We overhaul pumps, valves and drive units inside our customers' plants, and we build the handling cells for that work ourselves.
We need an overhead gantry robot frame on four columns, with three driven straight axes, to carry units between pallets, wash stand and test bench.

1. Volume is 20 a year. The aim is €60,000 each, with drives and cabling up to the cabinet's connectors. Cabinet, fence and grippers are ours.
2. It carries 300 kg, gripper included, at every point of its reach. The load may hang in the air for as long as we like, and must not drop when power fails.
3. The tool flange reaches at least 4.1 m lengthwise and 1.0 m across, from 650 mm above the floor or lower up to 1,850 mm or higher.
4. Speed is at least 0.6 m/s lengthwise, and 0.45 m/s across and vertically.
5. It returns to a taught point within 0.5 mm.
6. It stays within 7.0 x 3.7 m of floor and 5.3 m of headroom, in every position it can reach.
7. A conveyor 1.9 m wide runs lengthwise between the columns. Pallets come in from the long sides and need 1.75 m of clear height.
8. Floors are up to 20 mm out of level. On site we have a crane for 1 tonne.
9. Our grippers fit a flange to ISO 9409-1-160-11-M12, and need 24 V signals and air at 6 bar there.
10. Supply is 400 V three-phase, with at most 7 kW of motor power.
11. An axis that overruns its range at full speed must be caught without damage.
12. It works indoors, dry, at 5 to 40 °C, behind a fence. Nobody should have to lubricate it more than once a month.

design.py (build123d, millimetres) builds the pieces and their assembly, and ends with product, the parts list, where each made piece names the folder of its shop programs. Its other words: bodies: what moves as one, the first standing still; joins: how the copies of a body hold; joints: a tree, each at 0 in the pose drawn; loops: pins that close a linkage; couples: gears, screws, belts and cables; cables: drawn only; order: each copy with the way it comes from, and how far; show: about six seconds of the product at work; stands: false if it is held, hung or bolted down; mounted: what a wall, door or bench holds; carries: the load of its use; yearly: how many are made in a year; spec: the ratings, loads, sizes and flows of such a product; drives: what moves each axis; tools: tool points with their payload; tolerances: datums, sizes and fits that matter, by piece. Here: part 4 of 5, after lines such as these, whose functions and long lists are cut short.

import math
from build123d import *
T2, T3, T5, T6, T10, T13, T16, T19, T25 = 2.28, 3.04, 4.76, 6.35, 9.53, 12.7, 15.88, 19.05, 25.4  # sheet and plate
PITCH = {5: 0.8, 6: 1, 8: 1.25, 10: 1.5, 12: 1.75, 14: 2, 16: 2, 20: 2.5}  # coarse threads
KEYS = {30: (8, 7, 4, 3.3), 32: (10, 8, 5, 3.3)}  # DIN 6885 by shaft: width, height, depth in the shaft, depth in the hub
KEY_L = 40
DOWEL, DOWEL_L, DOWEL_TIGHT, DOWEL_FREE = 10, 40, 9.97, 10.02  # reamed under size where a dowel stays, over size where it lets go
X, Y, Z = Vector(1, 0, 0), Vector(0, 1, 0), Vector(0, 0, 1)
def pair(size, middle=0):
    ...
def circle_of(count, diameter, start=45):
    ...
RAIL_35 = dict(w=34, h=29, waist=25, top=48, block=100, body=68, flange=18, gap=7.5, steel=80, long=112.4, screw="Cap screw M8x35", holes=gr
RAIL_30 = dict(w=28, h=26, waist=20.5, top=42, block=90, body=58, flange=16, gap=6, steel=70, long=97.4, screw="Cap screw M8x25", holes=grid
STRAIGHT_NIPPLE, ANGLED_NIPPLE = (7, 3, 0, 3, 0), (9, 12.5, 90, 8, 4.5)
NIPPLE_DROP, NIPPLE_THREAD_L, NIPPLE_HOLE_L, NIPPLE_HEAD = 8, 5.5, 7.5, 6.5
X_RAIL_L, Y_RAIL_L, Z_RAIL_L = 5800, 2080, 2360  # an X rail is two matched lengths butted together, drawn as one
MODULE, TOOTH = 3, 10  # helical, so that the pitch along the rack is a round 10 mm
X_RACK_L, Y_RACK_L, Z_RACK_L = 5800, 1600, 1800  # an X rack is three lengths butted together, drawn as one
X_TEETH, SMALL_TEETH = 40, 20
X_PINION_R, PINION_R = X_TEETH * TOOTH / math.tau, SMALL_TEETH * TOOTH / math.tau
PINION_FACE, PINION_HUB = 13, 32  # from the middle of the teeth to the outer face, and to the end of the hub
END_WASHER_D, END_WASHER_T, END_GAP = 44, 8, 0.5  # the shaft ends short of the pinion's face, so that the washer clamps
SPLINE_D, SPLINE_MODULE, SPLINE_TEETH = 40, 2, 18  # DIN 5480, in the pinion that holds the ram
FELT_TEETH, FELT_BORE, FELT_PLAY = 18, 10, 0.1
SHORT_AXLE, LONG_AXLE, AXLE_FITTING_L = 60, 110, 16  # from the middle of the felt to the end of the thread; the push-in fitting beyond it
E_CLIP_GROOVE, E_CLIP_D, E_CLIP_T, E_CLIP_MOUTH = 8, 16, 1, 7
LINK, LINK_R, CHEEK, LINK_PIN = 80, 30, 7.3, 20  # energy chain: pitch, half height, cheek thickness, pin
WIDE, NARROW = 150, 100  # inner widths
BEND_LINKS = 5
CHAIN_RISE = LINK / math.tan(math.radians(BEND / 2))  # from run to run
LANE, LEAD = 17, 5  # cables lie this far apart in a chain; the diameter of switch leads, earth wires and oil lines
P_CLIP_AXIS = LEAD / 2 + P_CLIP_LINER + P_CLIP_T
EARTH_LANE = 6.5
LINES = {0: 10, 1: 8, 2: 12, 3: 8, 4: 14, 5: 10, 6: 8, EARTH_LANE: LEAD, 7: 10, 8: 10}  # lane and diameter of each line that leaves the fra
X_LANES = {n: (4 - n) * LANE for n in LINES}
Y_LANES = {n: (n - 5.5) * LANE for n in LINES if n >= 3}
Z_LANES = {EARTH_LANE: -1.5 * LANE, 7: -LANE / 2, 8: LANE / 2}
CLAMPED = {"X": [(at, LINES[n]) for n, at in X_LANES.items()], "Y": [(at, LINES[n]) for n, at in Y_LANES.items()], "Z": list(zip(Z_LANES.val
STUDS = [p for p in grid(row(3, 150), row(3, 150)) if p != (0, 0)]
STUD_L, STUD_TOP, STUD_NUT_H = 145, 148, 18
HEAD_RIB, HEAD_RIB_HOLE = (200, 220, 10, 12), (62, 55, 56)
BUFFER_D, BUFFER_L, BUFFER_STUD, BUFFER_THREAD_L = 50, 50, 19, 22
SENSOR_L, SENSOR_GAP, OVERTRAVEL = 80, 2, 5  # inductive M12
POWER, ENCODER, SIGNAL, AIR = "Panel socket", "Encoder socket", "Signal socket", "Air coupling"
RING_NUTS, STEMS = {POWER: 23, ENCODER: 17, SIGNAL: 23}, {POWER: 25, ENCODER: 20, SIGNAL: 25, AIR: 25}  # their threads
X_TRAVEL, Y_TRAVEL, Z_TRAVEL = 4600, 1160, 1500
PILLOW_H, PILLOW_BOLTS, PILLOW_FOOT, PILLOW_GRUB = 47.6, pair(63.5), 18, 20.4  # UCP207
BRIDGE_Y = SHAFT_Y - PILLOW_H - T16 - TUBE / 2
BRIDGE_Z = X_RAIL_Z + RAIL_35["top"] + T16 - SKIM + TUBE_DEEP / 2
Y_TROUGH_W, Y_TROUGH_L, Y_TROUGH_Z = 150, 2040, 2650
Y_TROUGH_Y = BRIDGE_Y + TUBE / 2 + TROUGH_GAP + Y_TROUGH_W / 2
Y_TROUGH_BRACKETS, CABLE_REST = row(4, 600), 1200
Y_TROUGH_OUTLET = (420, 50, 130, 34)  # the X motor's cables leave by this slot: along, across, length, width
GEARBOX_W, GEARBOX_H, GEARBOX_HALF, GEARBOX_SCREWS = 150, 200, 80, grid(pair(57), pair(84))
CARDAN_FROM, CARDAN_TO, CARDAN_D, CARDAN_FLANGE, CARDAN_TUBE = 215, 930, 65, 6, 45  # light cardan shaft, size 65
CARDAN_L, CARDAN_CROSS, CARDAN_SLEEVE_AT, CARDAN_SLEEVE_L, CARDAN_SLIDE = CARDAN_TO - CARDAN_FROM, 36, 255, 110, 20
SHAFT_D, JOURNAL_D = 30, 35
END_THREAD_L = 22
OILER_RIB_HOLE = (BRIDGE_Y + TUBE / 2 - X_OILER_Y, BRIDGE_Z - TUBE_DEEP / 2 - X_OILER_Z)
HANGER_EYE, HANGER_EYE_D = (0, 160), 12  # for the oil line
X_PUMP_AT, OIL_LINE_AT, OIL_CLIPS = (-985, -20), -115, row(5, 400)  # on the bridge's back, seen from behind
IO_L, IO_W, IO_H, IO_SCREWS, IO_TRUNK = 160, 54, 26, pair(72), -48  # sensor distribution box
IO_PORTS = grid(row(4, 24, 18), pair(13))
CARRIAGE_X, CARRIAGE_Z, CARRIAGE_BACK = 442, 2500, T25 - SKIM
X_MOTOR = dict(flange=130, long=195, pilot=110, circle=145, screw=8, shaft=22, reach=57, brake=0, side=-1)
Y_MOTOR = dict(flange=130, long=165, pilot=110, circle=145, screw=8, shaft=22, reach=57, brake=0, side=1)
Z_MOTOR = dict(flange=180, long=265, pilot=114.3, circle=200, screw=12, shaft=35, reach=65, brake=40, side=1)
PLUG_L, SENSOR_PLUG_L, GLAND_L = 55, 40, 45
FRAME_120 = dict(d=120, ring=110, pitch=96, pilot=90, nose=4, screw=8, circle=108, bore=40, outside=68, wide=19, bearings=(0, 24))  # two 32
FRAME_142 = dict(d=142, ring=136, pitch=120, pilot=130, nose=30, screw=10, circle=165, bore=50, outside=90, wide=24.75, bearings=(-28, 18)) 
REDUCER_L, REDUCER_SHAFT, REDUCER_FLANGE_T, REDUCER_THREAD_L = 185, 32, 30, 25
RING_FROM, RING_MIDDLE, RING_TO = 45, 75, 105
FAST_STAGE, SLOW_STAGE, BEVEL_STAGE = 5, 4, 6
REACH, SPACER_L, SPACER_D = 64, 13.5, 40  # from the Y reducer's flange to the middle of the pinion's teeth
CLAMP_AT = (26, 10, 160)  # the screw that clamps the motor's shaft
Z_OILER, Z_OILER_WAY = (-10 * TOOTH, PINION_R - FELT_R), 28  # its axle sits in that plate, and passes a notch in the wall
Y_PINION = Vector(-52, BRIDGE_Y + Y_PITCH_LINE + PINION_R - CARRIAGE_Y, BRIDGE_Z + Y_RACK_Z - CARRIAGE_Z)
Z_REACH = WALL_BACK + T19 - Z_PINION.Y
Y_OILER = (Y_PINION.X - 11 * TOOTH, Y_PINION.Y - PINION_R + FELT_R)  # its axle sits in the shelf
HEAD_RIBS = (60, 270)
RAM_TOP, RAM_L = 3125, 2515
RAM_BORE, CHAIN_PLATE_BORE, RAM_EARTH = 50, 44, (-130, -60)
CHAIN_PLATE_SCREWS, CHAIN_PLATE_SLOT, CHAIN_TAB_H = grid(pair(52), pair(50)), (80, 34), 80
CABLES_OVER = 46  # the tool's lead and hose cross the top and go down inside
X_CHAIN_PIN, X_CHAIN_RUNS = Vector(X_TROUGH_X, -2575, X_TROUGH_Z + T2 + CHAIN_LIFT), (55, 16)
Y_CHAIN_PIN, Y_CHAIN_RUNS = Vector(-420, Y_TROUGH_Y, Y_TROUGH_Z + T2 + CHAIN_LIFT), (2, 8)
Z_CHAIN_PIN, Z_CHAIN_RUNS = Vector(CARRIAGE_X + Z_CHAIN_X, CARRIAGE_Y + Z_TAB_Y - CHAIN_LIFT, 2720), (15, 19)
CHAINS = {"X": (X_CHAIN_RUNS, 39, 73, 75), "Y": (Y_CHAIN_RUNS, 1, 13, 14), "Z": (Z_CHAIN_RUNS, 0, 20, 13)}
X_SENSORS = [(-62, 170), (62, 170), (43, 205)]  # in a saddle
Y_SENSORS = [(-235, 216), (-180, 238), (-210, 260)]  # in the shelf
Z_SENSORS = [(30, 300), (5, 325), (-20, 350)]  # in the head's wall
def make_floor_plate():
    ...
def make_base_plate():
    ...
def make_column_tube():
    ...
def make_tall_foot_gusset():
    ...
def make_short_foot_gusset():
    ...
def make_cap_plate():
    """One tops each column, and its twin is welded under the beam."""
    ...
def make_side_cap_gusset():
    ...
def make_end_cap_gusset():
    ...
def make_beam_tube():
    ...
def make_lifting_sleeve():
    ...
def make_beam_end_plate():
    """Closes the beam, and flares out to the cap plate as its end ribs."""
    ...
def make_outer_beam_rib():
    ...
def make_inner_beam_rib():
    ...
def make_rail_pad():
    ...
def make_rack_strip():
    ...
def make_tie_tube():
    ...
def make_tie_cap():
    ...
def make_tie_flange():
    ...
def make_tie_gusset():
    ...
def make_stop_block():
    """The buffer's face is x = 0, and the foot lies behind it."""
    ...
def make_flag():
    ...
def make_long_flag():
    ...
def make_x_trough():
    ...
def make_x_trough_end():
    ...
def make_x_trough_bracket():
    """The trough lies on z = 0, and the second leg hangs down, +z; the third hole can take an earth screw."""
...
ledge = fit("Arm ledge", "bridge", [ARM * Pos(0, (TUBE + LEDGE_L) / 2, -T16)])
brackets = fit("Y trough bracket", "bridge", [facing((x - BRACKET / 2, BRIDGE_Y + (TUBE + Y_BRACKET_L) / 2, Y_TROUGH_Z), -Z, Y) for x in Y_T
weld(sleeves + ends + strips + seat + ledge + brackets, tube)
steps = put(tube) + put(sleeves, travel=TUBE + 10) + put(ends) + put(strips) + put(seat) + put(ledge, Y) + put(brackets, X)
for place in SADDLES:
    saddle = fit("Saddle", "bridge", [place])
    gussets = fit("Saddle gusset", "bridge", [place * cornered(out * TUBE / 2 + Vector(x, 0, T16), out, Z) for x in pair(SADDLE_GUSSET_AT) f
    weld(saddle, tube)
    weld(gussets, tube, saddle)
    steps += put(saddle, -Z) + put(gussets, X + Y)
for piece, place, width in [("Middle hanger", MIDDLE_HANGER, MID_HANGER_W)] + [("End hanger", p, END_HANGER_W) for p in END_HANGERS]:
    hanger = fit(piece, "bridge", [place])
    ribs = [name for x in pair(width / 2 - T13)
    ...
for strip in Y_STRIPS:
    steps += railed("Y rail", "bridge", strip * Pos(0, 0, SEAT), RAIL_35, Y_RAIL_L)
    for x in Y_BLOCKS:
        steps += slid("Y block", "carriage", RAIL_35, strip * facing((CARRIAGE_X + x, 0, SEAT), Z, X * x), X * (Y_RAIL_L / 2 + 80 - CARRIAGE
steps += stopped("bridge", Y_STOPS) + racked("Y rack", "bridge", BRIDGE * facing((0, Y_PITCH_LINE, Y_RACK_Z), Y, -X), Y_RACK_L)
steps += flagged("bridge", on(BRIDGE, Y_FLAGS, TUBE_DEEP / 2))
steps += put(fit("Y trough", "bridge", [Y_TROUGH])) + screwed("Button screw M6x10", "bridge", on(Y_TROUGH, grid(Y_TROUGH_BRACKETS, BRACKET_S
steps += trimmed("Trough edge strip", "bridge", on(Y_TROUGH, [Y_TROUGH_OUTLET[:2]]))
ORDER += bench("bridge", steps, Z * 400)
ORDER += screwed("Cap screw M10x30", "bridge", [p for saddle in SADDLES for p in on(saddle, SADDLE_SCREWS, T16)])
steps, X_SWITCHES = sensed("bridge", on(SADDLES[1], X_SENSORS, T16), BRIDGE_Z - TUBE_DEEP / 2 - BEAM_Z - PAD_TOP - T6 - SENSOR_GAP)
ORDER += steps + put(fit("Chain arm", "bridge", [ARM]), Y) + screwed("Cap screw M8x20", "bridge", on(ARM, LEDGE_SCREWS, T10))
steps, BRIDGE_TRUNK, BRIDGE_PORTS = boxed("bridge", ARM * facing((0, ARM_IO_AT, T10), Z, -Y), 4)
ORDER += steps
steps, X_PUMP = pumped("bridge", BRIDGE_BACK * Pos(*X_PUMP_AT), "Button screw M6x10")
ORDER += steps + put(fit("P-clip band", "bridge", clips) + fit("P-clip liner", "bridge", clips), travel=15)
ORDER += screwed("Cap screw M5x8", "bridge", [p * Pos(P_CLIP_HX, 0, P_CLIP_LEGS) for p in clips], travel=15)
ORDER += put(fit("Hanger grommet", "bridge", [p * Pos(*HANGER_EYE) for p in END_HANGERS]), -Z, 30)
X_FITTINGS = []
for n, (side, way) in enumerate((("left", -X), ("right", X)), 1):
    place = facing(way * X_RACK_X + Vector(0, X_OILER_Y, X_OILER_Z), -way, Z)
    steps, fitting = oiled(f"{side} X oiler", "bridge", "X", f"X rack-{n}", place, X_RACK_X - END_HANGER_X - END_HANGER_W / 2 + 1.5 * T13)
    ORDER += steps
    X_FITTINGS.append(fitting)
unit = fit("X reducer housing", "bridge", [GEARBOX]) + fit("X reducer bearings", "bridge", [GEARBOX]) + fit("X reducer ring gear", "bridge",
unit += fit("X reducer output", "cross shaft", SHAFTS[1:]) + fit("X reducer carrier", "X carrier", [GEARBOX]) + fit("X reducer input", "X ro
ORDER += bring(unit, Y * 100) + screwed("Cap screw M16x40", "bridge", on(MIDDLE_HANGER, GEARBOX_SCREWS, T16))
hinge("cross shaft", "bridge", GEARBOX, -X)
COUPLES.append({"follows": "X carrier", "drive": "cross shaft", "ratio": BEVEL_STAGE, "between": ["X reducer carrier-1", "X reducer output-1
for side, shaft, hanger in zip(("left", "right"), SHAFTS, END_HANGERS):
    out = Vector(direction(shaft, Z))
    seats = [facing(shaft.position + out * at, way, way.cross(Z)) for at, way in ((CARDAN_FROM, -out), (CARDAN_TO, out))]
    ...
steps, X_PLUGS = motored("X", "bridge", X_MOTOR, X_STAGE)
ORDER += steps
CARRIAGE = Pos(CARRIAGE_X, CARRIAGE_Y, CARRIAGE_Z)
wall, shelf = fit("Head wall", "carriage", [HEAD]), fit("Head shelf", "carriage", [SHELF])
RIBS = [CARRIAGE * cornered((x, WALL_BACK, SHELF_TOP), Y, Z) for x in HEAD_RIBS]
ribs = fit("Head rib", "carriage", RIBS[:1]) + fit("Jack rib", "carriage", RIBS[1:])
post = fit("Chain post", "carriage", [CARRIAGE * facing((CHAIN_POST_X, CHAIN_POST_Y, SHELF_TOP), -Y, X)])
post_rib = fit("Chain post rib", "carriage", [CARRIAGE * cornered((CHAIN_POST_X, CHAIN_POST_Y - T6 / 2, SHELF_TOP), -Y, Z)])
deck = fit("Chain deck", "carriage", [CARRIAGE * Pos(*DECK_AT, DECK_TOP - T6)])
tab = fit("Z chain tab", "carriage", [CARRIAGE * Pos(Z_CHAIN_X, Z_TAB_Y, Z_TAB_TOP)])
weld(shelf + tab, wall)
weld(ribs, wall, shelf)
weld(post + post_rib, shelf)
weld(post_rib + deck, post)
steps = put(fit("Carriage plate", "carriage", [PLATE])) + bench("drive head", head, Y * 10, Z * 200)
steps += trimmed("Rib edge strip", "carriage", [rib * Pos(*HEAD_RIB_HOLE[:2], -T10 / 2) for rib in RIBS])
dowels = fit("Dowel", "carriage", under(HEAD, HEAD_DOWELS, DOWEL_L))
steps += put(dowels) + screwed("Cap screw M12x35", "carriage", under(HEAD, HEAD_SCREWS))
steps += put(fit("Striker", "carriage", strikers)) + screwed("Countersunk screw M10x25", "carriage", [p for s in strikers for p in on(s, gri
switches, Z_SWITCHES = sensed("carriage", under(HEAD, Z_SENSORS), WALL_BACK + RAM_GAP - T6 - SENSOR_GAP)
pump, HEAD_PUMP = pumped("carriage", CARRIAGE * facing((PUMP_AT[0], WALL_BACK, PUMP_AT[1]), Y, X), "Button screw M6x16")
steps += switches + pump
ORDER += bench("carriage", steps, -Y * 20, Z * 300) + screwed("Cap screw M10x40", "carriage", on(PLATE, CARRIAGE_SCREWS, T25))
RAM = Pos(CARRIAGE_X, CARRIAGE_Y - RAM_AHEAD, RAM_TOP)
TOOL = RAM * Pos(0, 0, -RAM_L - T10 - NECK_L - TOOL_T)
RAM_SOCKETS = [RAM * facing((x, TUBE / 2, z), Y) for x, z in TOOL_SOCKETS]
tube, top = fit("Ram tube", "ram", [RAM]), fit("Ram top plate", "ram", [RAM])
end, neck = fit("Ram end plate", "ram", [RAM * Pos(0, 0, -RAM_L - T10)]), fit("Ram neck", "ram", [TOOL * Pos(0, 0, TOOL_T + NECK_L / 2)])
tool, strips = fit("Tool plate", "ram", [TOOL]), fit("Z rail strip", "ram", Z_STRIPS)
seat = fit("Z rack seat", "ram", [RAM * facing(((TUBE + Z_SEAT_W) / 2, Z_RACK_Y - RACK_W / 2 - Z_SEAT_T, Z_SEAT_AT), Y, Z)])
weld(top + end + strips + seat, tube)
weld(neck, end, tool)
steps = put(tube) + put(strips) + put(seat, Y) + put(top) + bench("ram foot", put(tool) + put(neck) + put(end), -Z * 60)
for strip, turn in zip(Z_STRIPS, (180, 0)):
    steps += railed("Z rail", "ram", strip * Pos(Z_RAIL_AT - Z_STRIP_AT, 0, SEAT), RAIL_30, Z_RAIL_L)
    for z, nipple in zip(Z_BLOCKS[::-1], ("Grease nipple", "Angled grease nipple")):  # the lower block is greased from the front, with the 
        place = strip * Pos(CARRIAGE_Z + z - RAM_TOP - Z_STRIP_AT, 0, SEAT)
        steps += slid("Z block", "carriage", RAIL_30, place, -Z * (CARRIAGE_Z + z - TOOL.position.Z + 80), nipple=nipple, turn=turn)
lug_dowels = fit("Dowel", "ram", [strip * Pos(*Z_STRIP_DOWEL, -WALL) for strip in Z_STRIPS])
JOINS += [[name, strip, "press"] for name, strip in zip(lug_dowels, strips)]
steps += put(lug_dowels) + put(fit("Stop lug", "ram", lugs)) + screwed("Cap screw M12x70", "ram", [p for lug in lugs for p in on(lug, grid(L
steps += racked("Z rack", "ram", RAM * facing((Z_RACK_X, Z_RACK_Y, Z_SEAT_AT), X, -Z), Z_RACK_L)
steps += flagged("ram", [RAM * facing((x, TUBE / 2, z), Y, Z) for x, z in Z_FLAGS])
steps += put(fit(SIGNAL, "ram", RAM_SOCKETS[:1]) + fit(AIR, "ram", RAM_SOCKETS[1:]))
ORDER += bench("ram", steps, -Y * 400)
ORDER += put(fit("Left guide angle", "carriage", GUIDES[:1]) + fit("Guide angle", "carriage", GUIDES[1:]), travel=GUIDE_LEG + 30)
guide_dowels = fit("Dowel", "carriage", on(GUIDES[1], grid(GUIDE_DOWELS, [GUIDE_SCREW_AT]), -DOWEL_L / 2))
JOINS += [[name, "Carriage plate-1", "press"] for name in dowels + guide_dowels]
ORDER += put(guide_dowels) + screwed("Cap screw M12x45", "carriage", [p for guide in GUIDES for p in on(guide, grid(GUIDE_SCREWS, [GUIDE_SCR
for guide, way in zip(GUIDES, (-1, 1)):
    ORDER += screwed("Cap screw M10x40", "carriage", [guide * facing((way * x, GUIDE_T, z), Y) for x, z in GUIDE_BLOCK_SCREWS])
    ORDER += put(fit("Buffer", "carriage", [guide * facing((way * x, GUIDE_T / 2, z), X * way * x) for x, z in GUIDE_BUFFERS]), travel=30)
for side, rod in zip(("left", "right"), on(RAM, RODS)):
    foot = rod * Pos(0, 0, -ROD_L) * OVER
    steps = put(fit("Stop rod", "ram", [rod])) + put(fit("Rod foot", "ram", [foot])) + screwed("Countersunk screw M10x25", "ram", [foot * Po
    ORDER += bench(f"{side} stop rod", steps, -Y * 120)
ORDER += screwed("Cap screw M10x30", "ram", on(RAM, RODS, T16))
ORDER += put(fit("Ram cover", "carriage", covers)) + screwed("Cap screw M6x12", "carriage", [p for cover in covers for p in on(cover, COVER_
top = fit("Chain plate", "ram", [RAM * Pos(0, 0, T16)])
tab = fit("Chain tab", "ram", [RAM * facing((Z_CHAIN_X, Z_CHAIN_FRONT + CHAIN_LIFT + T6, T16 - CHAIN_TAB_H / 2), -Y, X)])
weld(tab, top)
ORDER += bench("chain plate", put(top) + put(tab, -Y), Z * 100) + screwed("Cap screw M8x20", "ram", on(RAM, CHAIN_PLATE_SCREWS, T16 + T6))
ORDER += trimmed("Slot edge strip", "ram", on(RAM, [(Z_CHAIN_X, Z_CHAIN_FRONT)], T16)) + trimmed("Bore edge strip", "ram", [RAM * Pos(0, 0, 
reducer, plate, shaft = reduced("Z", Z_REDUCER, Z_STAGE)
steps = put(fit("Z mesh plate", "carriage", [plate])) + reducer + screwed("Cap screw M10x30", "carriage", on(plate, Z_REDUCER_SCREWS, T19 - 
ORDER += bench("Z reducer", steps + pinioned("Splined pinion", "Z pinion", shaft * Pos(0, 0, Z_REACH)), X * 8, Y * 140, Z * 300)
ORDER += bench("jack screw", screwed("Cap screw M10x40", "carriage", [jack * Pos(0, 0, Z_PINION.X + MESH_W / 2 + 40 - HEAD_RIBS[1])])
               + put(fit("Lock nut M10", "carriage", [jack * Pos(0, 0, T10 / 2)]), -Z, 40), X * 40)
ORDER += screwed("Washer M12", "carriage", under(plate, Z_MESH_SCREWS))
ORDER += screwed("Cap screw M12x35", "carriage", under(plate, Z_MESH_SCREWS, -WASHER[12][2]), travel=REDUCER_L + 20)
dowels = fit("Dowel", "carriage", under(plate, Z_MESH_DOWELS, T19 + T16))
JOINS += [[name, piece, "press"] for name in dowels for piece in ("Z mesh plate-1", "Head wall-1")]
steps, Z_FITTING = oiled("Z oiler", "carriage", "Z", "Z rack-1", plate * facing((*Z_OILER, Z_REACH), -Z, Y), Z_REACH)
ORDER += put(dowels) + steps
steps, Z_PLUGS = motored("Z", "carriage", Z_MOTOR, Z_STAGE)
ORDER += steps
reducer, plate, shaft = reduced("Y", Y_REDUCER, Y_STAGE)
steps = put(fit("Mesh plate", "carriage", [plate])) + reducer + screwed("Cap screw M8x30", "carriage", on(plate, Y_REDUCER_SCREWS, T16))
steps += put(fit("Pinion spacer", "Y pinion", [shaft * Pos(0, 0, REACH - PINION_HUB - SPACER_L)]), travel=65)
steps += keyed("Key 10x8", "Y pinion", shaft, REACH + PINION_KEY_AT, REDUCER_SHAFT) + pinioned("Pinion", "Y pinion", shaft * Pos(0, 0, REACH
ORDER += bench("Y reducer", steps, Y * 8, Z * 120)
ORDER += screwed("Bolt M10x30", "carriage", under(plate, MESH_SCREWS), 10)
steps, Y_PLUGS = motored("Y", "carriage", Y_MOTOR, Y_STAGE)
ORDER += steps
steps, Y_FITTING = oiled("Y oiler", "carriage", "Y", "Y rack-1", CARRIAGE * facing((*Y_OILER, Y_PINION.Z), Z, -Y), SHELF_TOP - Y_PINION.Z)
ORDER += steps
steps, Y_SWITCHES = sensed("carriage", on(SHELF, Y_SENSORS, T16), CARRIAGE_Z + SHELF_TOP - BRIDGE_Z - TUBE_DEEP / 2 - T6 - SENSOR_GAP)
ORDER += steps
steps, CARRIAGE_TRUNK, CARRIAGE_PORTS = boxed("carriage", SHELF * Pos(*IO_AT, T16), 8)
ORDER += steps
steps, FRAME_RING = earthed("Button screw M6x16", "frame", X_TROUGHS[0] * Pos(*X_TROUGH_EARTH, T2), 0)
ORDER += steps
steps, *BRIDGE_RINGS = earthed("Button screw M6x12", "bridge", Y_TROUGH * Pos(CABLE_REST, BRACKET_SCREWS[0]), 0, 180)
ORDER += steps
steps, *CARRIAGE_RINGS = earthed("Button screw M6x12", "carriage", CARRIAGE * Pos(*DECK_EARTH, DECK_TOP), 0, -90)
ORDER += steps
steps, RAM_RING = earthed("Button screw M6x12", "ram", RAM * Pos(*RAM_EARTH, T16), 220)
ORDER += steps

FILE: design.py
steps, X_WAY = chained("X", "Wide", facing(X_CHAIN_PIN, Z, Y), "frame", "bridge", ("Button screw M6x20", "Button screw M6x16"))
ORDER += steps
steps, Y_WAY = chained("Y", "Narrow", facing(Y_CHAIN_PIN, Z, -X), "bridge", "carriage", ("Button screw M6x20", "Button screw M6x12"))
ORDER += steps
steps, Z_WAY = chained("Z", "Narrow", facing(Z_CHAIN_PIN, -Y, -Z), "carriage", "ram", ("Button screw M6x12", "Button screw M6x12"))
ORDER += steps


# ---------------------------------------------------------------- cables
def ahead(place, distance=0):
    return (place * Pos(0, 0, distance)).position


def routed(body, d, *corners):
    """Points along straight runs, whose corners are rounded to four diameters."""
    corners = [Vector(corner) for corner in corners]
    ways = [(b - a).normalized() for a, b in zip(corners, corners[1:])]
    points = [(corners[0], ways[0])]
    for corner, before, after in zip(corners[1:], ways, ways[1:]):
        back = 4 * d * math.tan(math.radians(before.get_angle(after)) / 2)
        points += [(corner - before * back, before), (corner + after * back, after)]
    return [[body, [round(v, 2) for v in at], [round(v, 4) for v in way]] for at, way in points + [(corners[-1], ways[-1])]]


def laned(way, offset):
    """Points along an energy chain, and where its lane begins and ends."""
    points = [[body, [round(v, 2) for v in (place * Pos(0, offset, 0)).position], list(direction(place, X))] for body, place in way]
    return points[1:-1], Vector(points[0][1]), Vector(points[-1][1])


def level(point, z):
    return Vector(point.X, point.Y, z)


def cable(d, finish, points):
    CABLES.append({"d": d, "finish": finish, "through": points})


def down_the_ram(d, offset, socket, *corners):
    """From the carriage through the Z chain, over the top of the ram and down inside it."""
    chain, entry, end = laned(Z_WAY, offset)
    bore, gland, over = RAM.position + X * offset, ahead(socket, -GLAND_L), RAM_TOP + CABLES_OVER
    inside = Vector(gland.X, bore.Y, gland.Z)
    return routed("carriage", d, *corners, level(entry, corners[-1].Z), entry) + chain + routed("ram", d, end, level(end, over), level(bore, over), inside, gland)


ORANGE, GREEN, SHEATH, HOSE, OIL_LINE, EARTH = "#e8701a rubber", "#2f8f46 rubber", "black rubber", "black plastic", "clear", "#6f8f2a plastic"
TROUGH_LIE = Y_TROUGH_Z + T2 + 11
# From the sockets, lane by lane: the sheath, and the plug at the far end. The air hose and the oil lines are drawn as cables
TRUNKS = [(SHEATH, BRIDGE_TRUNK), (GREEN, X_PLUGS[1]), (ORANGE, X_PLUGS[0]), (GREEN, Z_PLUGS[1]), (ORANGE, Z_PLUGS[0]),
          (ORANGE, Y_PLUGS[0]), (GREEN, Y_PLUGS[1]), (SHEATH, CARRIAGE_TRUNK), (HOSE, None)]
for n, ((finish, plug), socket) in enumerate(zip(TRUNKS, BASE_SOCKETS)):
    d, gland = LINES[n], ahead(socket, -GLAND_L)
    chain, entry, end = laned(X_WAY, X_LANES[n])
    points = routed("frame", d, gland, gland + Y * 20) + routed("frame", d, entry - Y * 40, entry) + chain
    lane = Vector(end.X, Y_TROUGH_Y + (4.5 - n) * LANE, TROUGH_LIE)
    if n == 0:  # to the bridge's box
        points += routed("bridge", d, end, end - Y * 55, level(end - Y * 55, lane.Z), level(plug.position, lane.Z), plug.position)
    elif n < 3:  # out of the trough's floor, to the X motor
        drop = Vector(Y_TROUGH_OUTLET[0], lane.Y, lane.Z)
        points += routed("bridge", d, end, level(lane, end.Z), lane, drop, drop - Z * 220, Vector(drop.X, plug.position.Y, plug.position.Z), plug.position)
    else:  # on through the Y chain
        chain, entry, out = laned(Y_WAY, Y_LANES[n])
        points += routed("bridge", d, end, level(lane, end.Z), lane, (0, lane.Y, lane.Z), entry + X * 120, entry) + chain
        if n < 5:
            points += routed("carriage", d, out, out + X * 215, ahead(plug, 80), plug.position)
        elif n < 7:
            rise = out + X * (330 - 25 * (n - 5))
            points += routed("carriage", d, out, rise, level(rise + X * 20, plug.position.Z), ahead(plug, 68), plug.position)
        elif n < 8:
            points += routed("carriage", d, out, out + X * 75, (out.X + 75, plug.position.Y, out.Z + 20), level(plug.position, out.Z + 20), plug.position)
        else:
            points += down_the_ram(d, Z_LANES[n], RAM_SOCKETS[1], out, out + X * 52)
    cable(d, finish, points)

# An earth wire through each chain, so that no fault current passes the guides' balls
floor = Vector(0, Y_TROUGH_Y + (4.5 - EARTH_LANE) * LANE, Y_TROUGH_Z + T2 + LEAD / 2 + 0.5)
chain, entry, end = laned(X_WAY, X_LANES[EARTH_LANE])
lane = Vector(end.X, floor.Y, TROUGH_LIE)
cable(LEAD, EARTH, routed("frame", LEAD, FRAME_RING.position, ahead(FRAME_RING, 25), entry - Y * 25, entry) + chain
      + routed("bridge", LEAD, end, level(lane, end.Z), lane, lane - X * 200, floor + X * (CABLE_REST + 150), ahead(BRIDGE_RINGS[0], 25), BRIDGE_RINGS[0].position))
chain, entry, out = laned(Y_WAY, Y_LANES[EARTH_LANE])
turn = level(out + X * 77, CARRIAGE_RINGS[0].position.Z)
cable(LEAD, EARTH, routed("bridge", LEAD, BRIDGE_RINGS[1].position, ahead(BRIDGE_RINGS[1], 25), floor + X * (CABLE_REST - 120), floor + X * 100, level(floor, TROUGH_LIE), entry + X * 120, entry) + chain
      + routed("carriage", LEAD, out, out + X * 20, turn - X * 35, turn, ahead(CARRIAGE_RINGS[0], turn.X - CARRIAGE_RINGS[0].position.X), CARRIAGE_RINGS[0].position))
chain, entry, end = laned(Z_WAY, Z_LANES[EARTH_LANE])
start = CARRIAGE_RINGS[1].position
cable(LEAD, EARTH, routed("carriage", LEAD, start, start - Y * 200, level(entry, start.Z), entry) + chain
      + routed("ram", LEAD, end, level(end, RAM_TOP + CABLES_OVER), level(ahead(RAM_RING, 100), RAM_TOP + CABLES_OVER), ahead(RAM_RING, 25), RAM_RING.position))

for n, (switch, port) in enumerate(zip(X_SWITCHES, BRIDGE_PORTS[::-1])):
    over, beside = ahead(port, 43 - 9 * n), Vector(X_SWITCHES[min(n, 1)].position.X, switch.position.Y, switch.position.Z + 65)  # each lead rises beside the chain arm
    cable(LEAD, SHEATH, routed("bridge", LEAD, port.position, over, level(beside, over.Z), *[beside, ahead(switch, 25)] * (n == 2), switch.position))
over, below = ahead(BRIDGE_PORTS[0], 25), ahead(X_PUMP[2], 55)
cable(LEAD, SHEATH, routed("bridge", LEAD, BRIDGE_PORTS[0].position, over, over - X * 130, level(over - X * 130, below.Z), below, X_PUMP[2].position))
for fitting, outlet, hanger in zip(X_FITTINGS, X_PUMP[1::-1], END_HANGERS):
    start, eye = level(outlet.position, BRIDGE_Z + OIL_LINE_AT), (hanger * Pos(*HANGER_EYE)).position
    behind, before = Vector(eye.X, start.Y, start.Z), Vector(eye.X, fitting.position.Y, eye.Z)
    clipped = [(BRIDGE_BACK * Pos(x, OIL_LINE_AT, P_CLIP_AXIS)).position for x in pair(OIL_CLIPS[-1] + 50)] + [behind + X * 130]
    cable(LEAD, OIL_LINE, routed("bridge", LEAD, outlet.position, start, *clipped * (eye.X < 0), behind, level(behind, eye.Z), before, level(before, fitting.position.Z), fitting.position))

RIB_HOLE = (RIBS[0] * Pos(*HEAD_RIB_HOLE[:2])).position
PAST_REDUCER = Vector(CARRIAGE_X + Y_PINION.X - FRAME_120["d"] / 2, Z_SWITCHES[0].position.Y + 22, 0)
over, low = ahead(HEAD_PUMP[2], 45), RIB_HOLE.Z - 10
PUMP_LEAD = [level(PAST_REDUCER, low), level(RIB_HOLE + X * (HEAD_RIBS[1] - HEAD_RIBS[0] + 15), low), level(over + Y * 45, low), over + Y * 45, over, HEAD_PUMP[2].position]
BOX_LEADS = [[p.position] for p in Y_SWITCHES] + [PUMP_LEAD] + [[level(PAST_REDUCER, p.position.Z), ahead(p, 22), p.position] for p in Z_SWITCHES]
for n, (corners, port) in enumerate(zip(BOX_LEADS, CARRIAGE_PORTS[::-1])):
    over = ahead(port, 25 + 7 * n)
    cable(LEAD, SHEATH, routed("carriage", LEAD, port.position, over, level(corners[0], over.Z) - X * 60 * (n > 2), *corners))
cable(LEAD, SHEATH, down_the_ram(LEAD, Z_LANES[7], RAM_SOCKETS[0], CARRIAGE_PORTS[0].position, ahead(CARRIAGE_PORTS[0], 70)))
# The head's two oil lines turn down behind the pump and pass the holes in the ribs
low = RIB_HOLE + Vector(0, 17, -1)
TO_Y_OILER = [low - X * 30, low + Vector(-60, -22, 0), Vector(Y_FITTING.position.X, low.Y - 22, low.Z), level(Y_FITTING.position, low.Z), Y_FITTING.position]
TO_Z_OILER = [Vector(Z_FITTING.position.X, low.Y, Z_FITTING.position.Z), Z_FITTING.position]
for outlet, corners in zip(HEAD_PUMP, (TO_Z_OILER, TO_Y_OILER)):
    over = ahead(outlet, 25)
    behind = Vector(over.X, low.Y, over.Z)
    cable(LEAD, OIL_LINE, routed("carriage", LEAD, outlet.position, over, behind, level(behind, corners[0].Z), *corners))


def stroke(*rolled):
    move = {}
    for (axis, (runs, first, sway, hung)), links, way in zip(CHAINS.items(), rolled, (1, -1, -1)):
        count = sum(runs) + BEND_LINKS - 1
        drawn, now = bends(runs[0], count), bends(runs[0] + links, count)
        headings = [math.radians(sum(now[:i + 1])) for i in range(sway)]
        along, up = (LINK * sum(map(part, headings)) for part in (math.cos, math.sin))
        move[axis] = round(way * (along - math.sqrt((LINK * (count - sway)) ** 2 - (CHAIN_RISE - up) ** 2) - LINK * (runs[0] - runs[1])), 2)
        move.update({f"{axis} link {i + (i < hung)}": round(now[i] - drawn[i], 2) for i in range(first, count) if i not in (sway, hung)})
    return move


SHOW_STEPS = [i / 4 for i in range(49)]
CARRY = [stroke(-min(max(t - 1, 0), 10), min(max(t - 3, 0), 6), -min(t, 12 - t, 5)) for t in SHOW_STEPS]
SHOW = [{"move": move, "seconds": 0.08, "steady": True} for move in CARRY[1:] + CARRY[-2::-1]]


def copies(name, piece):
    return [place * piece for place in PLACES[name]]


if __name__ == "__main__":
    assembly = Compound(children=[
        *copies("Floor plate", make_floor_plate()),  # Floor plate
        *copies("Stud", make_screw("ROD", 20, STUD_L)),  # Stud
        *copies("Nut M20", make_nut(20, STUD_NUT_H)),  # Nut M20
        *copies("Base plate", make_base_plate()),  # Base plate
        *copies("Column tube", make_column_tube()),  # Column tube
        *copies("Cap plate", make_cap_plate()),  # Cap plate
        *copies("Short foot gusset", make_short_foot_gusset()),  # Short foot gusset
        *copies("Side cap gusset", make_side_cap_gusset()),  # Side cap gusset
        *copies("Tall foot gusset", make_tall_foot_gusset()),  # Tall foot gusset
        *copies("End cap gusset", make_end_cap_gusset()),  # End cap gusset
        *copies("Washer M20", make_washer(20)),  # Washer M20
        *copies("Beam tube", make_beam_tube()),  # Beam tube
        *copies("Lifting sleeve", make_lifting_sleeve()),  # Lifting sleeve
        *copies("Rail pad", make_rail_pad()),  # Rail pad
        *copies("Rack strip", make_rack_strip()),  # Rack strip
        *copies("Beam end plate", make_beam_end_plate()),  # Beam end plate
        *copies("Outer beam rib", make_outer_beam_rib()),  # Outer beam rib
        *copies("Inner beam rib", make_inner_beam_rib()),  # Inner beam rib
        *copies("X trough bracket", make_x_trough_bracket()),  # X trough bracket
        *copies("Bolt M16x55", make_screw("ISO4017", 16, 55)),  # Bolt M16x55
        *copies("Washer M16", make_washer(16)),  # Washer M16
        *copies("Nut M16", make_nut(16, 14.8)),  # Nut M16
        *copies("Tie tube", make_tie_tube()),  # Tie tube
        *copies("Tie cap", make_tie_cap()),  # Tie cap
        *copies("Tie flange", make_tie_flange()),  # Tie flange
        *copies("Tie gusset", make_tie_gusset()),  # Tie gusset
        *copies("Washer M12", make_washer(12)),  # Washer M12
        *copies("Cap screw M12x30", make_screw("ISO4762", 12, 30)),  # Cap screw M12x30
        *copies("X rail", make_rail(RAIL_35, X_RAIL_L)),  # X rail
        *copies("Cap screw M8x35", make_screw("ISO4762", 8, 35)),  # Cap screw M8x35
        *copies("Cap screw M8x25", make_screw("ISO4762", 8, 25)),  # Cap screw M8x25
        *copies("X rack", make_rack(X_RACK_L)),  # X rack
        *copies("Cap screw M8x30", make_screw("ISO4762", 8, 30)),  # Cap screw M8x30
        *copies("Y rack", make_rack(Y_RACK_L)),  # Y rack
        *copies("Z rack", make_rack(Z_RACK_L)),  # Z rack
        *copies("X block", make_guide_block(RAIL_35)),  # X block
        *copies("Grease nipple", make_grease_nipple(*STRAIGHT_NIPPLE)),  # Grease nipple
        *copies("Stop block", make_stop_block()),  # Stop block
        *copies("Cap screw M10x30", make_screw("ISO4762", 10, 30)),  # Cap screw M10x30
        *copies("Buffer", make_buffer()),  # Buffer
        *copies("Flag", make_flag()),  # Flag
        *copies("Long flag", make_long_flag()),  # Long flag
        *copies("Countersunk screw M5x12", make_screw("ISO10642", 5, 12)),  # Countersunk screw M5x12
        *copies("X trough end", make_x_trough_end()),  # X trough end
        *copies("X trough", make_x_trough()),  # X trough
        *copies("Button screw M6x10", make_screw("ISO7380", 6, 10)),  # Button screw M6x10
        *copies("Socket angle", make_socket_angle()),  # Socket angle
        *copies("Button screw M6x12", make_screw("ISO7380", 6, 12)),  # Button screw M6x12
        *copies("Panel socket", make_panel_socket(POWER)),  # Panel socket
        *copies("Encoder socket", make_panel_socket(ENCODER)),  # Encoder socket
        *copies("Signal socket", make_panel_socket(SIGNAL)),  # Signal socket
        *copies("Air coupling", make_air_coupling()),  # Air coupling
        *copies("Bridge tube", make_bridge_tube()),  # Bridge tube
        *copies("Bridge sleeve", make_lifting_sleeve()),  # Bridge sleeve
        *copies("Bridge end plate", make_bridge_end_plate()),  # Bridge end plate
        *copies("Y rail strip", make_y_rail_strip()),  # Y rail strip
        *copies("Stop pad", make_stop_pad()),  # Stop pad
        *copies("Y rack seat", make_y_rack_seat()),  # Y rack seat
        *copies("Arm ledge", make_arm_ledge()),  # Arm ledge
        *copies("Y trough bracket", make_y_trough_bracket()),  # Y trough bracket
        *copies("Saddle", make_saddle()),  # Saddle
        *copies("Saddle gusset", make_saddle_gusset()),  # Saddle gusset
        *copies("Middle hanger", make_middle_hanger()),  # Middle hanger
        *copies("Hanger rib", make_hanger_rib()),  # Hanger rib
        *copies("Oiler rib", make_oiler_rib()),  # Oiler rib
        *copies("End hanger", make_end_hanger()),  # End hanger
        *copies("Y rail", make_rail(RAIL_35, Y_RAIL_L)),  # Y rail

        *copies("Y block", make_guide_block(RAIL_35)),  # Y block
        *copies("Y trough", make_y_trough()),  # Y trough
        *copies("Switch", make_sensor()),  # Switch
        *copies("Lock nut M12x1", make_nut(12, 6)),  # Lock nut M12x1
        *copies("Chain arm", make_chain_arm()),  # Chain arm
        *copies("Cap screw M8x20", make_screw("ISO4762", 8, 20)),  # Cap screw M8x20
        *copies("Sensor box", make_sensor_box()),  # Sensor box
        *copies("Cap screw M5x25", make_screw("ISO4762", 5, 25)),  # Cap screw M5x25
        *copies("Plug", make_plug(POWER)),  # Plug
        *copies("Encoder plug", make_plug(ENCODER)),  # Encoder plug
        *copies("Signal plug", make_plug(SIGNAL)),  # Signal plug
        *copies("Sensor plug", make_sensor_plug()),  # Sensor plug
        *copies("Blanking plug", make_blanking_plug()),  # Blanking plug
        *copies("X reducer housing", make_gearbox_housing()),  # X reducer housing
        *copies("X reducer bearings", make_gearbox_bearings()),  # X reducer bearings
        *copies("X reducer ring gear", make_ring_gear(FRAME_120, RING_MIDDLE)),  # X reducer ring gear
        *copies("X reducer output", make_gearbox_output()),  # X reducer output
        *copies("X reducer carrier", make_gearbox_carrier()),  # X reducer carrier
        *copies("X reducer input", make_reducer_input(FRAME_120, X_MOTOR)),  # X reducer input
        *copies("Cap screw M16x40", make_screw("ISO4762", 16, 40)),  # Cap screw M16x40
        *copies("Shaft hub", make_shaft_hub()),  # Shaft hub
        *copies("Key 8x7", make_key(SHAFT_D)),  # Key 8x7
        *copies("Pinion shaft", make_pinion_shaft()),  # Pinion shaft
        *copies("Pillow block housing", make_pillow_housing()),  # Pillow block housing
        *copies("Pillow block outer ring", make_pillow_outer_ring()),  # Pillow block outer ring
        *copies("Pillow block inner ring", make_pillow_inner_ring()),  # Pillow block inner ring
        *copies("Set screw M6x6", make_screw("ISO4026", 6, 6)),  # Set screw M6x6
        *copies("X pinion", make_pinion(X_TEETH, SHAFT_D)),  # X pinion
        *copies("Pinion washer", make_pinion_washer()),  # Pinion washer
        *copies("Countersunk screw M10x25", make_screw("ISO10642", 10, 25)),  # Countersunk screw M10x25
        *copies("Washer M14", make_washer(14)),  # Washer M14
        *copies("Bolt M14x35", make_screw("ISO4017", 14, 35)),  # Bolt M14x35
        *copies("Cardan shaft", make_cardan_shaft()),  # Cardan shaft
        *copies("Cardan sleeve", make_cardan_sleeve()),  # Cardan sleeve
        *copies("Cap screw M6x16", make_screw("ISO4762", 6, 16)),  # Cap screw M6x16
        *copies("X motor case", make_motor_case(X_MOTOR)),  # X motor case
        *copies("X motor stator", make_motor_stator(X_MOTOR)),  # X motor stator
        *copies("X motor bearings", make_motor_bearings(X_MOTOR)),  # X motor bearings
        *copies("X motor encoder", make_motor_encoder(X_MOTOR)),  # X motor encoder
        *copies("X motor rotor", make_motor_rotor(X_MOTOR)),  # X motor rotor
        *copies("Cap screw M6x25", make_screw("ISO4762", 6, 25)),  # Cap screw M6x25
        *copies("Head wall", make_head_wall()),  # Head wall
        *copies("Head shelf", make_head_shelf()),  # Head shelf
        *copies("Head rib", make_head_rib()),  # Head rib
        *copies("Jack rib", make_jack_rib()),  # Jack rib
        *copies("Chain post", make_chain_post()),  # Chain post
        *copies("Chain post rib", make_chain_post_rib()),  # Chain post rib
        *copies("Chain deck", make_chain_deck()),  # Chain deck
        *copies("Z chain tab", make_z_chain_tab()),  # Z chain tab
        *copies("Carriage plate", make_carriage_plate()),  # Carriage plate
        *copies("Striker", make_striker()),  # Striker
        *copies("Dowel", make_dowel()),  # Dowel
        *copies("Cap screw M12x35", make_screw("ISO4762", 12, 35)),  # Cap screw M12x35
        *copies("Z reducer housing", make_reducer_housing(FRAME_142, Z_MOTOR)),  # Z reducer housing
        *copies("Z reducer ring gear", make_ring_gear(FRAME_142, RING_FROM)),  # Z reducer ring gear
        *copies("Z reducer bearings", make_reducer_bearings(FRAME_142)),  # Z reducer bearings
        *copies("Z reducer output", make_splined_output()),  # Z reducer output
        *copies("Z reducer carrier", make_reducer_carrier(FRAME_142)),  # Z reducer carrier
        *copies("Z reducer input", make_reducer_input(FRAME_142, Z_MOTOR)),  # Z reducer input
        *copies("Splined pinion", make_splined_pinion()),  # Splined pinion
        *copies("Z mesh plate", make_z_mesh_plate()),  # Z mesh plate
        *copies("Lock nut M10", make_nut(10, 5)),  # Lock nut M10
        *copies("Pinion spacer", make_pinion_spacer()),  # Pinion spacer
        *copies("Key 10x8", make_key(REDUCER_SHAFT)),  # Key 10x8
        *copies("Pinion", make_pinion(SMALL_TEETH, REDUCER_SHAFT)),  # Pinion
        *copies("Mesh plate", make_mesh_plate()),  # Mesh plate
        *copies("Washer M10", make_washer(10)),  # Washer M10
        *copies("Bolt M10x30", make_screw("ISO4017", 10, 30)),  # Bolt M10x30
        *copies("Oil pump", make_oil_pump()),  # Oil pump
        *copies("Felt pinion", make_felt_pinion()),  # Felt pinion
        *copies("Oiler axle", make_oiler_axle(SHORT_AXLE)),  # Oiler axle
        *copies("Long oiler axle", make_oiler_axle(LONG_AXLE)),  # Long oiler axle
        *copies("E-clip", make_e_clip()),  # E-clip
        *copies("P-clip band", make_p_clip_band()),  # P-clip band
        *copies("P-clip liner", make_p_clip_liner()),  # P-clip liner
        *copies("Cap screw M5x8", make_screw("ISO4762", 5, 8)),  # Cap screw M5x8
        *copies("Hanger grommet", make_round_trim(HANGER_EYE_D, T16)),  # Hanger grommet
        *copies("Button screw M6x16", make_screw("ISO7380", 6, 16)),  # Button screw M6x16
        *copies("Cap screw M10x40", make_screw("ISO4762", 10, 40)),  # Cap screw M10x40
        *copies("Ram tube", make_ram_tube()),  # Ram tube
        *copies("Ram top plate", make_ram_top_plate()),  # Ram top plate
        *copies("Ram end plate", make_ram_end_plate()),  # Ram end plate
        *copies("Ram neck", make_ram_neck()),  # Ram neck
        *copies("Tool plate", make_tool_plate()),  # Tool plate
        *copies("Z rail strip", make_z_rail_strip()),  # Z rail strip
        *copies("Z rack seat", make_z_rack_seat()),  # Z rack seat
        *copies("Z rail", make_rail(RAIL_30, Z_RAIL_L)),  # Z rail
        *copies("Z block", make_guide_block(RAIL_30)),  # Z block
        *copies("Angled grease nipple", make_grease_nipple(*ANGLED_NIPPLE)),  # Angled grease nipple
        *copies("Stop lug", make_stop_lug()),  # Stop lug
        *copies("Cap screw M12x70", make_screw("ISO4762", 12, 70)),  # Cap screw M12x70
        *copies("Guide angle", make_guide_angle()),  # Guide angle
        *copies("Left guide angle", make_left_guide_angle()),  # Left guide angle
        *copies("Cap screw M12x45", make_screw("ISO4762", 12, 45)),  # Cap screw M12x45
        *copies("Stop rod", make_stop_rod()),  # Stop rod
        *copies("Rod foot", make_pinion_washer()),  # Rod foot
        *copies("Ram cover", make_ram_cover()),  # Ram cover
        *copies("Cap screw M6x12", make_screw("ISO4762", 6, 12)),  # Cap screw M6x12
        *copies("Chain plate", make_chain_plate()),  # Chain plate
        *copies("Chain tab", make_chain_tab()),  # Chain tab
        *copies("Z motor case", make_motor_case(Z_MOTOR)),  # Z motor case
        *copies("Z motor stator", make_motor_stator(Z_MOTOR)),  # Z motor stator
        *copies("Z motor bearings", make_motor_bearings(Z_MOTOR)),  # Z motor bearings
        *copies("Z motor encoder", make_motor_encoder(Z_MOTOR)),  # Z motor encoder
        *copies("Z motor brake", make_motor_brake(Z_MOTOR)),  # Z motor brake
        *copies("Z motor rotor", make_motor_rotor(Z_MOTOR)),  # Z motor rotor
        *copies("Y reducer housing", make_reducer_housing(FRAME_120, Y_MOTOR)),  # Y reducer housing
        *copies("Y reducer ring gear", make_ring_gear(FRAME_120, RING_FROM)),  # Y reducer ring gear
        *copies("Y reducer bearings", make_reducer_bearings(FRAME_120)),  # Y reducer bearings
        *copies("Y reducer output", make_keyed_output()),  # Y reducer output
        *copies("Y reducer carrier", make_reducer_carrier(FRAME_120)),  # Y reducer carrier
        *copies("Y reducer input", make_reducer_input(FRAME_120, Y_MOTOR)),  # Y reducer input
        *copies("Y motor case", make_motor_case(Y_MOTOR)),  # Y motor case
        *copies("Y motor stator", make_motor_stator(Y_MOTOR)),  # Y motor stator
        *copies("Y motor bearings", make_motor_bearings(Y_MOTOR)),  # Y motor bearings
        *copies("Y motor encoder", make_motor_encoder(Y_MOTOR)),  # Y motor encoder
        *copies("Y motor rotor", make_motor_rotor(Y_MOTOR)),  # Y motor rotor
        *copies("Trough edge strip", make_slot_trim(*Y_TROUGH_OUTLET[2:], T2)),  # Trough edge strip
        *copies("Rib edge strip", make_round_trim(HEAD_RIB_HOLE[2], T10)),  # Rib edge strip
        *copies("Slot edge strip", make_slot_trim(*CHAIN_PLATE_SLOT, T6)),  # Slot edge strip
        *copies("Bore edge strip", make_round_trim(CHAIN_PLATE_BORE, T6)),  # Bore edge strip
        *copies("Washer M6", make_washer(6)),  # Washer M6
        *copies("Ring terminal", make_ring_terminal_terminal()),  # Ring terminal
        *copies("Ring terminal sleeve", make_ring_terminal_sleeve()),  # Ring terminal sleeve
        *copies("Spring lock washer", make_spring_washer_washer()),  # Spring lock washer
        *copies("X chain fixed end", make_chain_fixed_end(WIDE, CLAMPED["X"])),  # X chain fixed end
        *copies("Wide chain link", make_chain_link(WIDE)),  # Wide chain link
        *copies("X chain moving end", make_chain_moving_end(WIDE, CLAMPED["X"])),  # X chain moving end
        *copies("Button screw M6x20", make_screw("ISO7380", 6, 20)),  # Button screw M6x20
        *copies("Nut M6", make_nut(6, 7)),  # Nut M6
        *copies("Y chain fixed end", make_chain_fixed_end(NARROW, CLAMPED["Y"])),  # Y chain fixed end
        *copies("Narrow chain link", make_chain_link(NARROW)),  # Narrow chain link
        *copies("Y chain moving end", make_chain_moving_end(NARROW, CLAMPED["Y"])),  # Y chain moving end
        *copies("Z chain fixed end", make_chain_fixed_end(NARROW, CLAMPED["Z"])),  # Z chain fixed end
        *copies("Z chain moving end", make_chain_moving_end(NARROW, CLAMPED["Z"])),  # Z chain moving end
    ])

WHITE, YELLOW, BLACK = "white paint", "#e8a317 paint", "black paint"
S235, S355 = "mild steel S235", "structural steel S355"
MADE = [
    (S355, WHITE, ["Column tube", "Beam tube", "Lifting sleeve", "Tie tube"]),
    (S355, YELLOW, ["Bridge tube", "Ram tube", "Ram neck"]),
    (S235, WHITE, ["Base plate", "Cap plate", "Tall foot gusset", "Short foot gusset", "Side cap gusset", "End cap gusset", "Beam end plate", "Outer beam rib", "Inner beam rib",
                          "Rack strip", "X trough bracket", "Tie cap", "Tie flange", "Tie gusset"]),
    (S235, YELLOW, ["Bridge end plate", "Saddle", "Saddle gusset", "Y rail strip", "Stop pad", "Y rack seat", "End hanger", "Middle hanger", "Hanger rib", "Oiler rib", "Y trough bracket", "Arm ledge",
                           "Chain arm", "Head wall", "Head shelf", "Head rib", "Jack rib", "Chain post", "Chain post rib", "Chain deck", "Z chain tab", "Mesh plate", "Z mesh plate", "Ram top plate", "Ram end plate",
                           "Tool plate", "Z rail strip", "Z rack seat", "Stop lug", "Chain plate", "Chain tab"]),
    (S235, BLACK, ["Floor plate", "Rail pad", "Guide angle", "Left guide angle", "Socket angle"]),
    (S235, "blackened steel", ["Flag", "Long flag", "Stop rod"]),
    (S355, "blackened steel", ["Stop block"]),
    (S235, "#8f8a45 paint", ["Carriage plate", "Striker"]),
    ("steel DC01", WHITE, ["X trough", "X trough end"]),
    ("steel DC01", YELLOW, ["Y trough", "Ram cover"]),
    ("steel C45", "blackened steel", ["Shaft hub", "Pinion shaft", "Pinion washer", "Pinion spacer"]),
]
PIECES = {name: {"folder": name.lower().replace(" ", "_"), "material": material, "finish": finish} for material, finish, names in MADE for name in names}
PIECES["Bridge sleeve"] = {**PIECES["Lifting sleeve"], "finish": YELLOW}
PIECES["Rod foot"] = dict(PIECES["Pinion washer"])
PIECES["Ram tube"]["inside"] = "blackened steel"
# Cap screws are class 12.9, the others 10.9; the Y mesh plate holds by friction, on four M10 at 65 N m; the Z mesh plate's four M12 get 100 N m
# The rails' M8 get 43 N m, and in X and Y reach through the seat into the tube's wall; the racks' M8 get 35 N m
SCREWS = {"Cap screw": "ISO4762", "Button screw": "ISO7380", "Countersunk screw": "ISO10642", "Set screw": "ISO4026", "Bolt": "ISO4017", "Washer": "ISO7089"}
for name in PLACES:
    kind, _, size = name.rpartition(" ")
    if kind in SCREWS:
        PIECES[name] = {"bought": f"{SCREWS[kind]} {size}", "finish": "blackened steel"}
for name, standard in (("Stud", f"ROD M20x{STUD_L}"), ("Nut M20", "ISO4032 M20"), ("Nut M16", "ISO4032 M16"), ("Nut M6", "ISO7040 M6"), ("Lock nut M12x1", "ISO4035 M12x1"),
                       ("Lock nut M10", "ISO4035 M10"), ("Dowel", f"ISO2338 {DOWEL}x{DOWEL_L}"), ("E-clip", f"DIN6799 {E_CLIP_GROOVE}")):
    PIECES[name] = {"bought": standard, "finish": "blackened steel"}


def thread(d, pitch, start, way, male=False):
    return {"male": male, "d": d, "pitch": pitch, "from": list(Vector(start)), "to": list(Vector(start) + way)}


def buy(name, article, grams, finish="steel", material="steel", threads=()):
    PIECES[name] = {"bought": article, "grams": round(grams, 2), "finish": finish, "material": material, **({"threads": list(threads)} if threads else {})}


PIECES["Floor plate"]["threads"] = [thread(20, 2.5, (x, y, T25), -Z * T25) for x, y in STUDS]
for name, seats, top, t in (("Saddle", X_SENSORS, T16, T16), ("Head shelf", Y_SENSORS + [Y_OILER], T16, T16), ("Head wall", Z_SENSORS, T16, T16),
                            ("Z mesh plate", [Z_OILER], T19, T19), ("Oiler rib", [OILER_RIB_HOLE], T13 / 2, T13)):
    PIECES[name]["threads"] = [thread(12, 1, (x, y, top), -Z * t) for x, y in seats]
for axis, size, length, article, kg_a_metre, grams in (("X", RAIL_35, X_RAIL_L, 35, 6.3, 1560), ("Y", RAIL_35, Y_RAIL_L, 35, 6.3, 1560), ("Z", RAIL_30, Z_RAIL_L, 30, 4.47, 1090)):
    guide = f"profile rail guide size {article}, {length} long, with flanged ball blocks, end wipers and side seals"
    buy(f"{axis} rail", guide, kg_a_metre * length)
    buy(f"{axis} block", guide, grams, threads=[thread(10, 1.5, (x, y, size["top"]), -Z * size["flange"]) for x, y in size["holes"]] + [thread(6, 1, nipple_seat(size).position, -X * NIPPLE_HOLE_L)])
for name, form, grams in (("Grease nipple", "A, straight", 3.1), ("Angled grease nipple", "C, 90 degrees", 8.3)):
    buy(name, f"grease nipple M6, DIN 71412 {form}", grams, "zinc steel", "zinc steel", [thread(6, 1, -Z * NIPPLE_THREAD_L, Z * NIPPLE_THREAD_L, True)])
for name, length in (("X rack", X_RACK_L), ("Y rack", Y_RACK_L), ("Z rack", Z_RACK_L)):
    buy(name, f"helical rack module {MODULE}, 29 x 29 x {length}, induction hardened and ground" + ", as a matched set of butted lengths" * (length > 2000), 5.8 * length, "blackened steel", "steel C45")
for name, teeth, bore, grams in (("X pinion", X_TEETH, f"{SHAFT_D} H7 with keyway", 2700), ("Pinion", SMALL_TEETH, f"{REDUCER_SHAFT} H7 with keyway", 620),
                                 ("Splined pinion", SMALL_TEETH, f"DIN 5480 N{SPLINE_D}x{SPLINE_MODULE}x{SPLINE_TEETH}", 550)):
    buy(name, f"helical pinion module {MODULE}, {teeth} teeth, bore {bore}, case hardened and ground", grams, material="case-hardening steel 16MnCr5")
for shaft, (width, height, _, _) in KEYS.items():
    buy(f"Key {width}x{height}", f"parallel key DIN 6885 A {width}x{height}x{KEY_L}", width * height * KEY_L / 135)
buy("Buffer", "cellular polyurethane buffer 50 x 50 with M10 stud", 75, "#b7c23a plastic", "TPU", [thread(10, 1.5, (0, 0, 0), -Z * BUFFER_STUD, True)])
for part, grams, finish, threads in (("housing", 1120, BLACK, ()), ("outer ring", 264, "steel", ()), ("inner ring", 216, "steel", [thread(6, 1, (JOURNAL_D / 2, 0, PILLOW_GRUB), X * 5.5)])):
    buy(f"Pillow block {part}", "pillow block ball bearing UCP207, sealed", grams, finish, "cast iron" if part == "housing" else "steel", threads)
for part, grams in (("shaft", 2400), ("sleeve", 1200)):
    buy(f"Cardan {part}", f"cardan shaft size {CARDAN_D}, 400 Nm, {CARDAN_L} long, with sliding sleeve", grams, "#b3202a paint")

# Rated torque in N m at 3000 rpm, mass in kg, and the whole ratio
SERVOS = {"X": (X_MOTOR, 6.37, 7.8, FAST_STAGE * BEVEL_STAGE), "Y": (Y_MOTOR, 3.18, 5.8, FAST_STAGE * SLOW_STAGE), "Z": (Z_MOTOR, 12.7, 21, FAST_STAGE * SLOW_STAGE)}
RPM, EFFICIENCY, PAYLOAD = 3000, 0.9, 300
OVERLOAD = {"X": 1.5, "Y": 3, "Z": 3}  # the X driver is limited, so that the cross shaft's hubs and flanges don't slip
# Each reducer as sold, and the grams of its housing, ring gear, bearings, output and carrier.
# The Z output's front bearing (C 82 kN, C0 100 kN) carries 11 kN under ram and payload, and 50 kN at the drive's peak; the Y output's (C0 71 kN) 17 kN at its peak.
REDUCERS = {"X": ("right-angle planetary and bevel gearbox with plain through shaft", (11000, 510, 900, 4700, 850)),
            "Y": ("two-stage planetary reducer frame 120, 250 Nm, keyed shaft on two 32008 taper roller bearings", (3400, 1020, 780, 1500, 850)),
            "Z": (f"two-stage planetary reducer frame 142, 450 Nm, 720 Nm peak, shaft DIN 5480 W{SPLINE_D}x{SPLINE_MODULE}x{SPLINE_TEETH} on two 32210 taper roller bearings", (5800, 1500, 1460, 3200, 1300))}

for axis, (motor, torque, kg, ratio) in SERVOS.items():
    servo = f"AC servo motor {motor['flange']} frame 400 V {torque * RPM / 9550:.0f} kW {torque} Nm {RPM} rpm, absolute encoder" + ", spring brake 24 V 25 Nm" * bool(motor["brake"])
    sockets = [thread(RING_NUTS[kind], 1, mouth, X * -10 * motor["side"], True) for mouth, kind in zip(motor_sockets(motor), (POWER, ENCODER))]
    buy(f"{axis} motor case", servo, 250 * kg, BLACK, "aluminium A380", sockets)
    for part, grams, finish in (("stator", 430 * kg, "copper"), ("rotor", 250 * kg, "steel"), ("bearings", 380, "steel"), ("encoder", 120, "black plastic"), ("brake", 2400, "blackened steel"))[:4 + bool(motor["brake"])]:
        buy(f"{axis} motor {part}", servo, grams, finish)
    bevel, frame = axis == "X", FRAME_142 if axis == "Z" else FRAME_120
    reducer = f"{REDUCERS[axis][0]}, {ratio}:1, 5 arcmin, for a {motor['flange']} motor, with lip seals"
    seats = [thread(motor["screw"], PITCH[motor["screw"]], (x, y, REDUCER_L + bevel * (GEARBOX_HALF - RING_MIDDLE)), -Z * 26) for x, y in motor_screws(motor)]
    if bevel:
        seats += [thread(16, 2, (x, y, -GEARBOX_HALF), Z * 30) for x, y in GEARBOX_SCREWS]
    else:
        seats += [thread(frame["screw"], PITCH[frame["screw"]], (x, y, 0), Z * REDUCER_THREAD_L) for x, y in circle_of(4, frame["circle"])]
    housing, ring, bearings, output, carrier = REDUCERS[axis][1]
    end = END_GAP - PINION_FACE - (Z_REACH if axis == "Z" else REACH)
    buy(f"{axis} reducer housing", reducer, housing, "aluminium", "aluminium A356", seats)
    buy(f"{axis} reducer ring gear", reducer, ring, "blackened steel")
    buy(f"{axis} reducer bearings", reducer, bearings)
    buy(f"{axis} reducer output", reducer, output, threads=() if bevel else [thread(10, 1.5, (0, 0, end), Z * END_THREAD_L)])
    buy(f"{axis} reducer carrier", reducer, carrier)
    buy(f"{axis} reducer input", reducer, 1100, threads=[thread(6, 1, (CLAMP_AT[0], -1, CLAMP_AT[2]), -Y * 20)])

for axis, kind, width in (("X", "Wide", WIDE), ("Y", "Narrow", NARROW), ("Z", "Narrow", NARROW)):
    for name in (f"{kind} chain link", f"{axis} chain fixed end", f"{axis} chain moving end"):
        buy(name, f"energy chain 40 x {width}, pitch {LINK}, radius 125, with opening crossbars, locking end brackets and strain relief", 110 + width * 0.45, "black plastic", "PA6-GF30")
for name, grams in (("Trough", 6), ("Rib", 5), ("Slot", 5), ("Bore", 3)):
    buy(f"{name} edge strip", "U-shaped rubber edge strip, cut from the roll", grams, "black rubber", "EPDM rubber")
for name, grams, finish, material in (("Ring terminal", 1.87, "tin", "copper, tinned"), ("Ring terminal sleeve", 0.19, "yellow plastic", "pvc")):
    buy(name, "crimp ring terminal M6, yellow, 4-6 mm2", grams, finish, material)
buy("Spring lock washer", "spring lock washer M6, DIN 127 B, 6.1 x 11.8 x 1.6", 0.86, "zinc steel", "zinc steel")
for plug, socket, connector, grams in (("Plug", POWER, "M23 power {}, 8 poles, 630 V 30 A, coded to its axis", 90), ("Encoder plug", ENCODER, "M17 encoder {}, 17 poles, 60 V 3 A, coded to its axis", 50),
                                       ("Signal plug", SIGNAL, "M23 signal {}, 19 poles, 63 V 8 A", 85)):
    buy(plug, connector.format("cable plug") + ", IP67", grams, "nickel", "zinc", [thread(RING_NUTS[socket], 1, (0, 0, 0), -Z * 10)])
    buy(socket, connector.format("panel socket") + f", on an M{STEMS[socket]} x 1.5 stem with cable gland", grams - 5, "nickel", "zinc", [thread(STEMS[socket], 1.5, (0, 0, 0), -Z * 12, True)])
buy("Sensor plug", "M12 A-coded plug, 4 poles, 4 A", 15, "black plastic", "PA6", [thread(12, 1, (0, 0, 0), -Z * 8, True)])
buy("Blanking plug", "M12 screw plug for an unused port, IP67", 2, "black plastic", "PA6", [thread(12, 1, (0, 0, 0), -Z * 8, True)])
buy(AIR, "bulkhead quick coupling for 10 mm air hose, 10 bar, M25 x 1.5", 110, "brass", "brass C360", [thread(STEMS[AIR], 1.5, (0, 0, 0), -Z * 12, True)])
buy("Switch", "inductive proximity switch M12 x 1, 24 V PNP, normally closed, 4 mm range", 45, "nickel", "brass C360", [thread(12, 1, (0, 0, 0), Z * SENSOR_L, True)])
buy("Sensor box", "passive distribution box, 8 x M12, 24 V 8 A, 19-pole M23 trunk", 280, "black plastic", "PA6-GF30",
    [thread(12, 1, (x, y, IO_H), -Z * 11) for x, y in IO_PORTS] + [thread(RING_NUTS[SIGNAL], 1, (IO_TRUNK, 0, IO_H + 14), -Z * 10, True)])
buy("Oil pump", "electric lubricator 24 V 5 W, 250 cm3, two outlets", 600, "#d8d8d0 plastic", "PC")
buy("Felt pinion", f"felt lubricating pinion module {MODULE}, {FELT_TEETH} helical teeth, bore {FELT_BORE}", 30, "#cfc8b4 rubber", "felt")
for name, length, grams in (("Oiler axle", SHORT_AXLE, 60), ("Long oiler axle", LONG_AXLE, 100)):
    buy(name, f"hollow axle M12 x 1 x {length} for a felt pinion, with push-in fitting for 5 mm line", grams, "zinc steel", "zinc steel", [thread(12, 1, Z * length, Z * (PINION_FACE + FELT_PLAY - length), True)])
for part, grams, finish, material in (("band", 4.2, "zinc steel", "zinc steel"), ("liner", 0.6, "black rubber", "rubber")):
    buy(f"P-clip {part}", "P-clip 5 mm, band 12 wide, rubber-lined steel, M5", grams, finish, material)
buy("Hanger grommet", f"rubber grommet for a {HANGER_EYE_D} mm hole in a 16 mm wall", 2, "black rubber", "NBR rubber")

SLIDES = [
    {"name": "X", "type": "slide", "on": "frame", "moves": "bridge", "at": list(BRIDGE.position), "axis": list(Y), "range": pair(X_TRAVEL / 2, -BRIDGE_Y)},
    {"name": "Y", "type": "slide", "on": "bridge", "moves": "carriage", "at": list(CARRIAGE.position), "axis": list(X), "range": pair(Y_TRAVEL / 2, -CARRIAGE_X)},
    {"name": "Z", "type": "slide", "on": "carriage", "moves": "ram", "at": list(RAM.position), "axis": list(Z), "range": [0, Z_TRAVEL]},
]
X_TURN, SMALL_TURN = (360 / (teeth * TOOTH) for teeth in (X_TEETH, SMALL_TEETH))  # degrees a millimetre
MESHES = [
    {"follows": "cross shaft", "drive": "X", "ratio": X_TURN, "between": ["X pinion-2", "X rack-2"]},  # the left pinion meshes with its rack likewise
    {"follows": "Y pinion", "drive": "Y", "ratio": -SMALL_TURN, "between": ["Pinion-1", "Y rack-1"]},
    {"follows": "Z pinion", "drive": "Z", "ratio": SMALL_TURN, "between": ["Splined pinion-1", "Z rack-1"]},
]
DRIVES = []
for (axis, (motor, torque, _, ratio)), radius in zip(SERVOS.items(), (X_PINION_R, PINION_R, PINION_R)):
    force = round(torque * ratio * EFFICIENCY / radius * 1000, -2)
    DRIVES.append({"joint": axis, "by": [f"{axis} motor stator-1", f"{axis} motor rotor-1"], "rated": force, "peak": OVERLOAD[axis] * force,
                   "speed": round(RPM / 60 / ratio * math.tau * radius), "brake": bool(motor["brake"])})

product = {
    "name": "Four-column, three-axis gantry robot",
    "yearly": 20,
    "pieces": PIECES,
    "bodies": BODIES,
    "joins": JOINS,
    "joints": SLIDES + JOINTS,
    "loops": LOOPS,
    "couples": MESHES + COUPLES[::-1],
    "drives": DRIVES,
    # On the bench, the right guide angle and the welded head are squared and screwed to the carriage plate, and each pair is drilled and reamed through as one;
    # the holes in the angle and the wall are then opened to the slip fit. The Z mesh plate is reamed with the wall once its mesh is set. Pairs are marked.
    "tolerances": {"together": [["Guide angle", "Carriage plate"], ["Head wall", "Carriage plate"], ["Z mesh plate", "Head wall"]]},
    "tools": [{"on": "Tool plate-1", "at": list(TOOL.position), "payload_kg": PAYLOAD}],
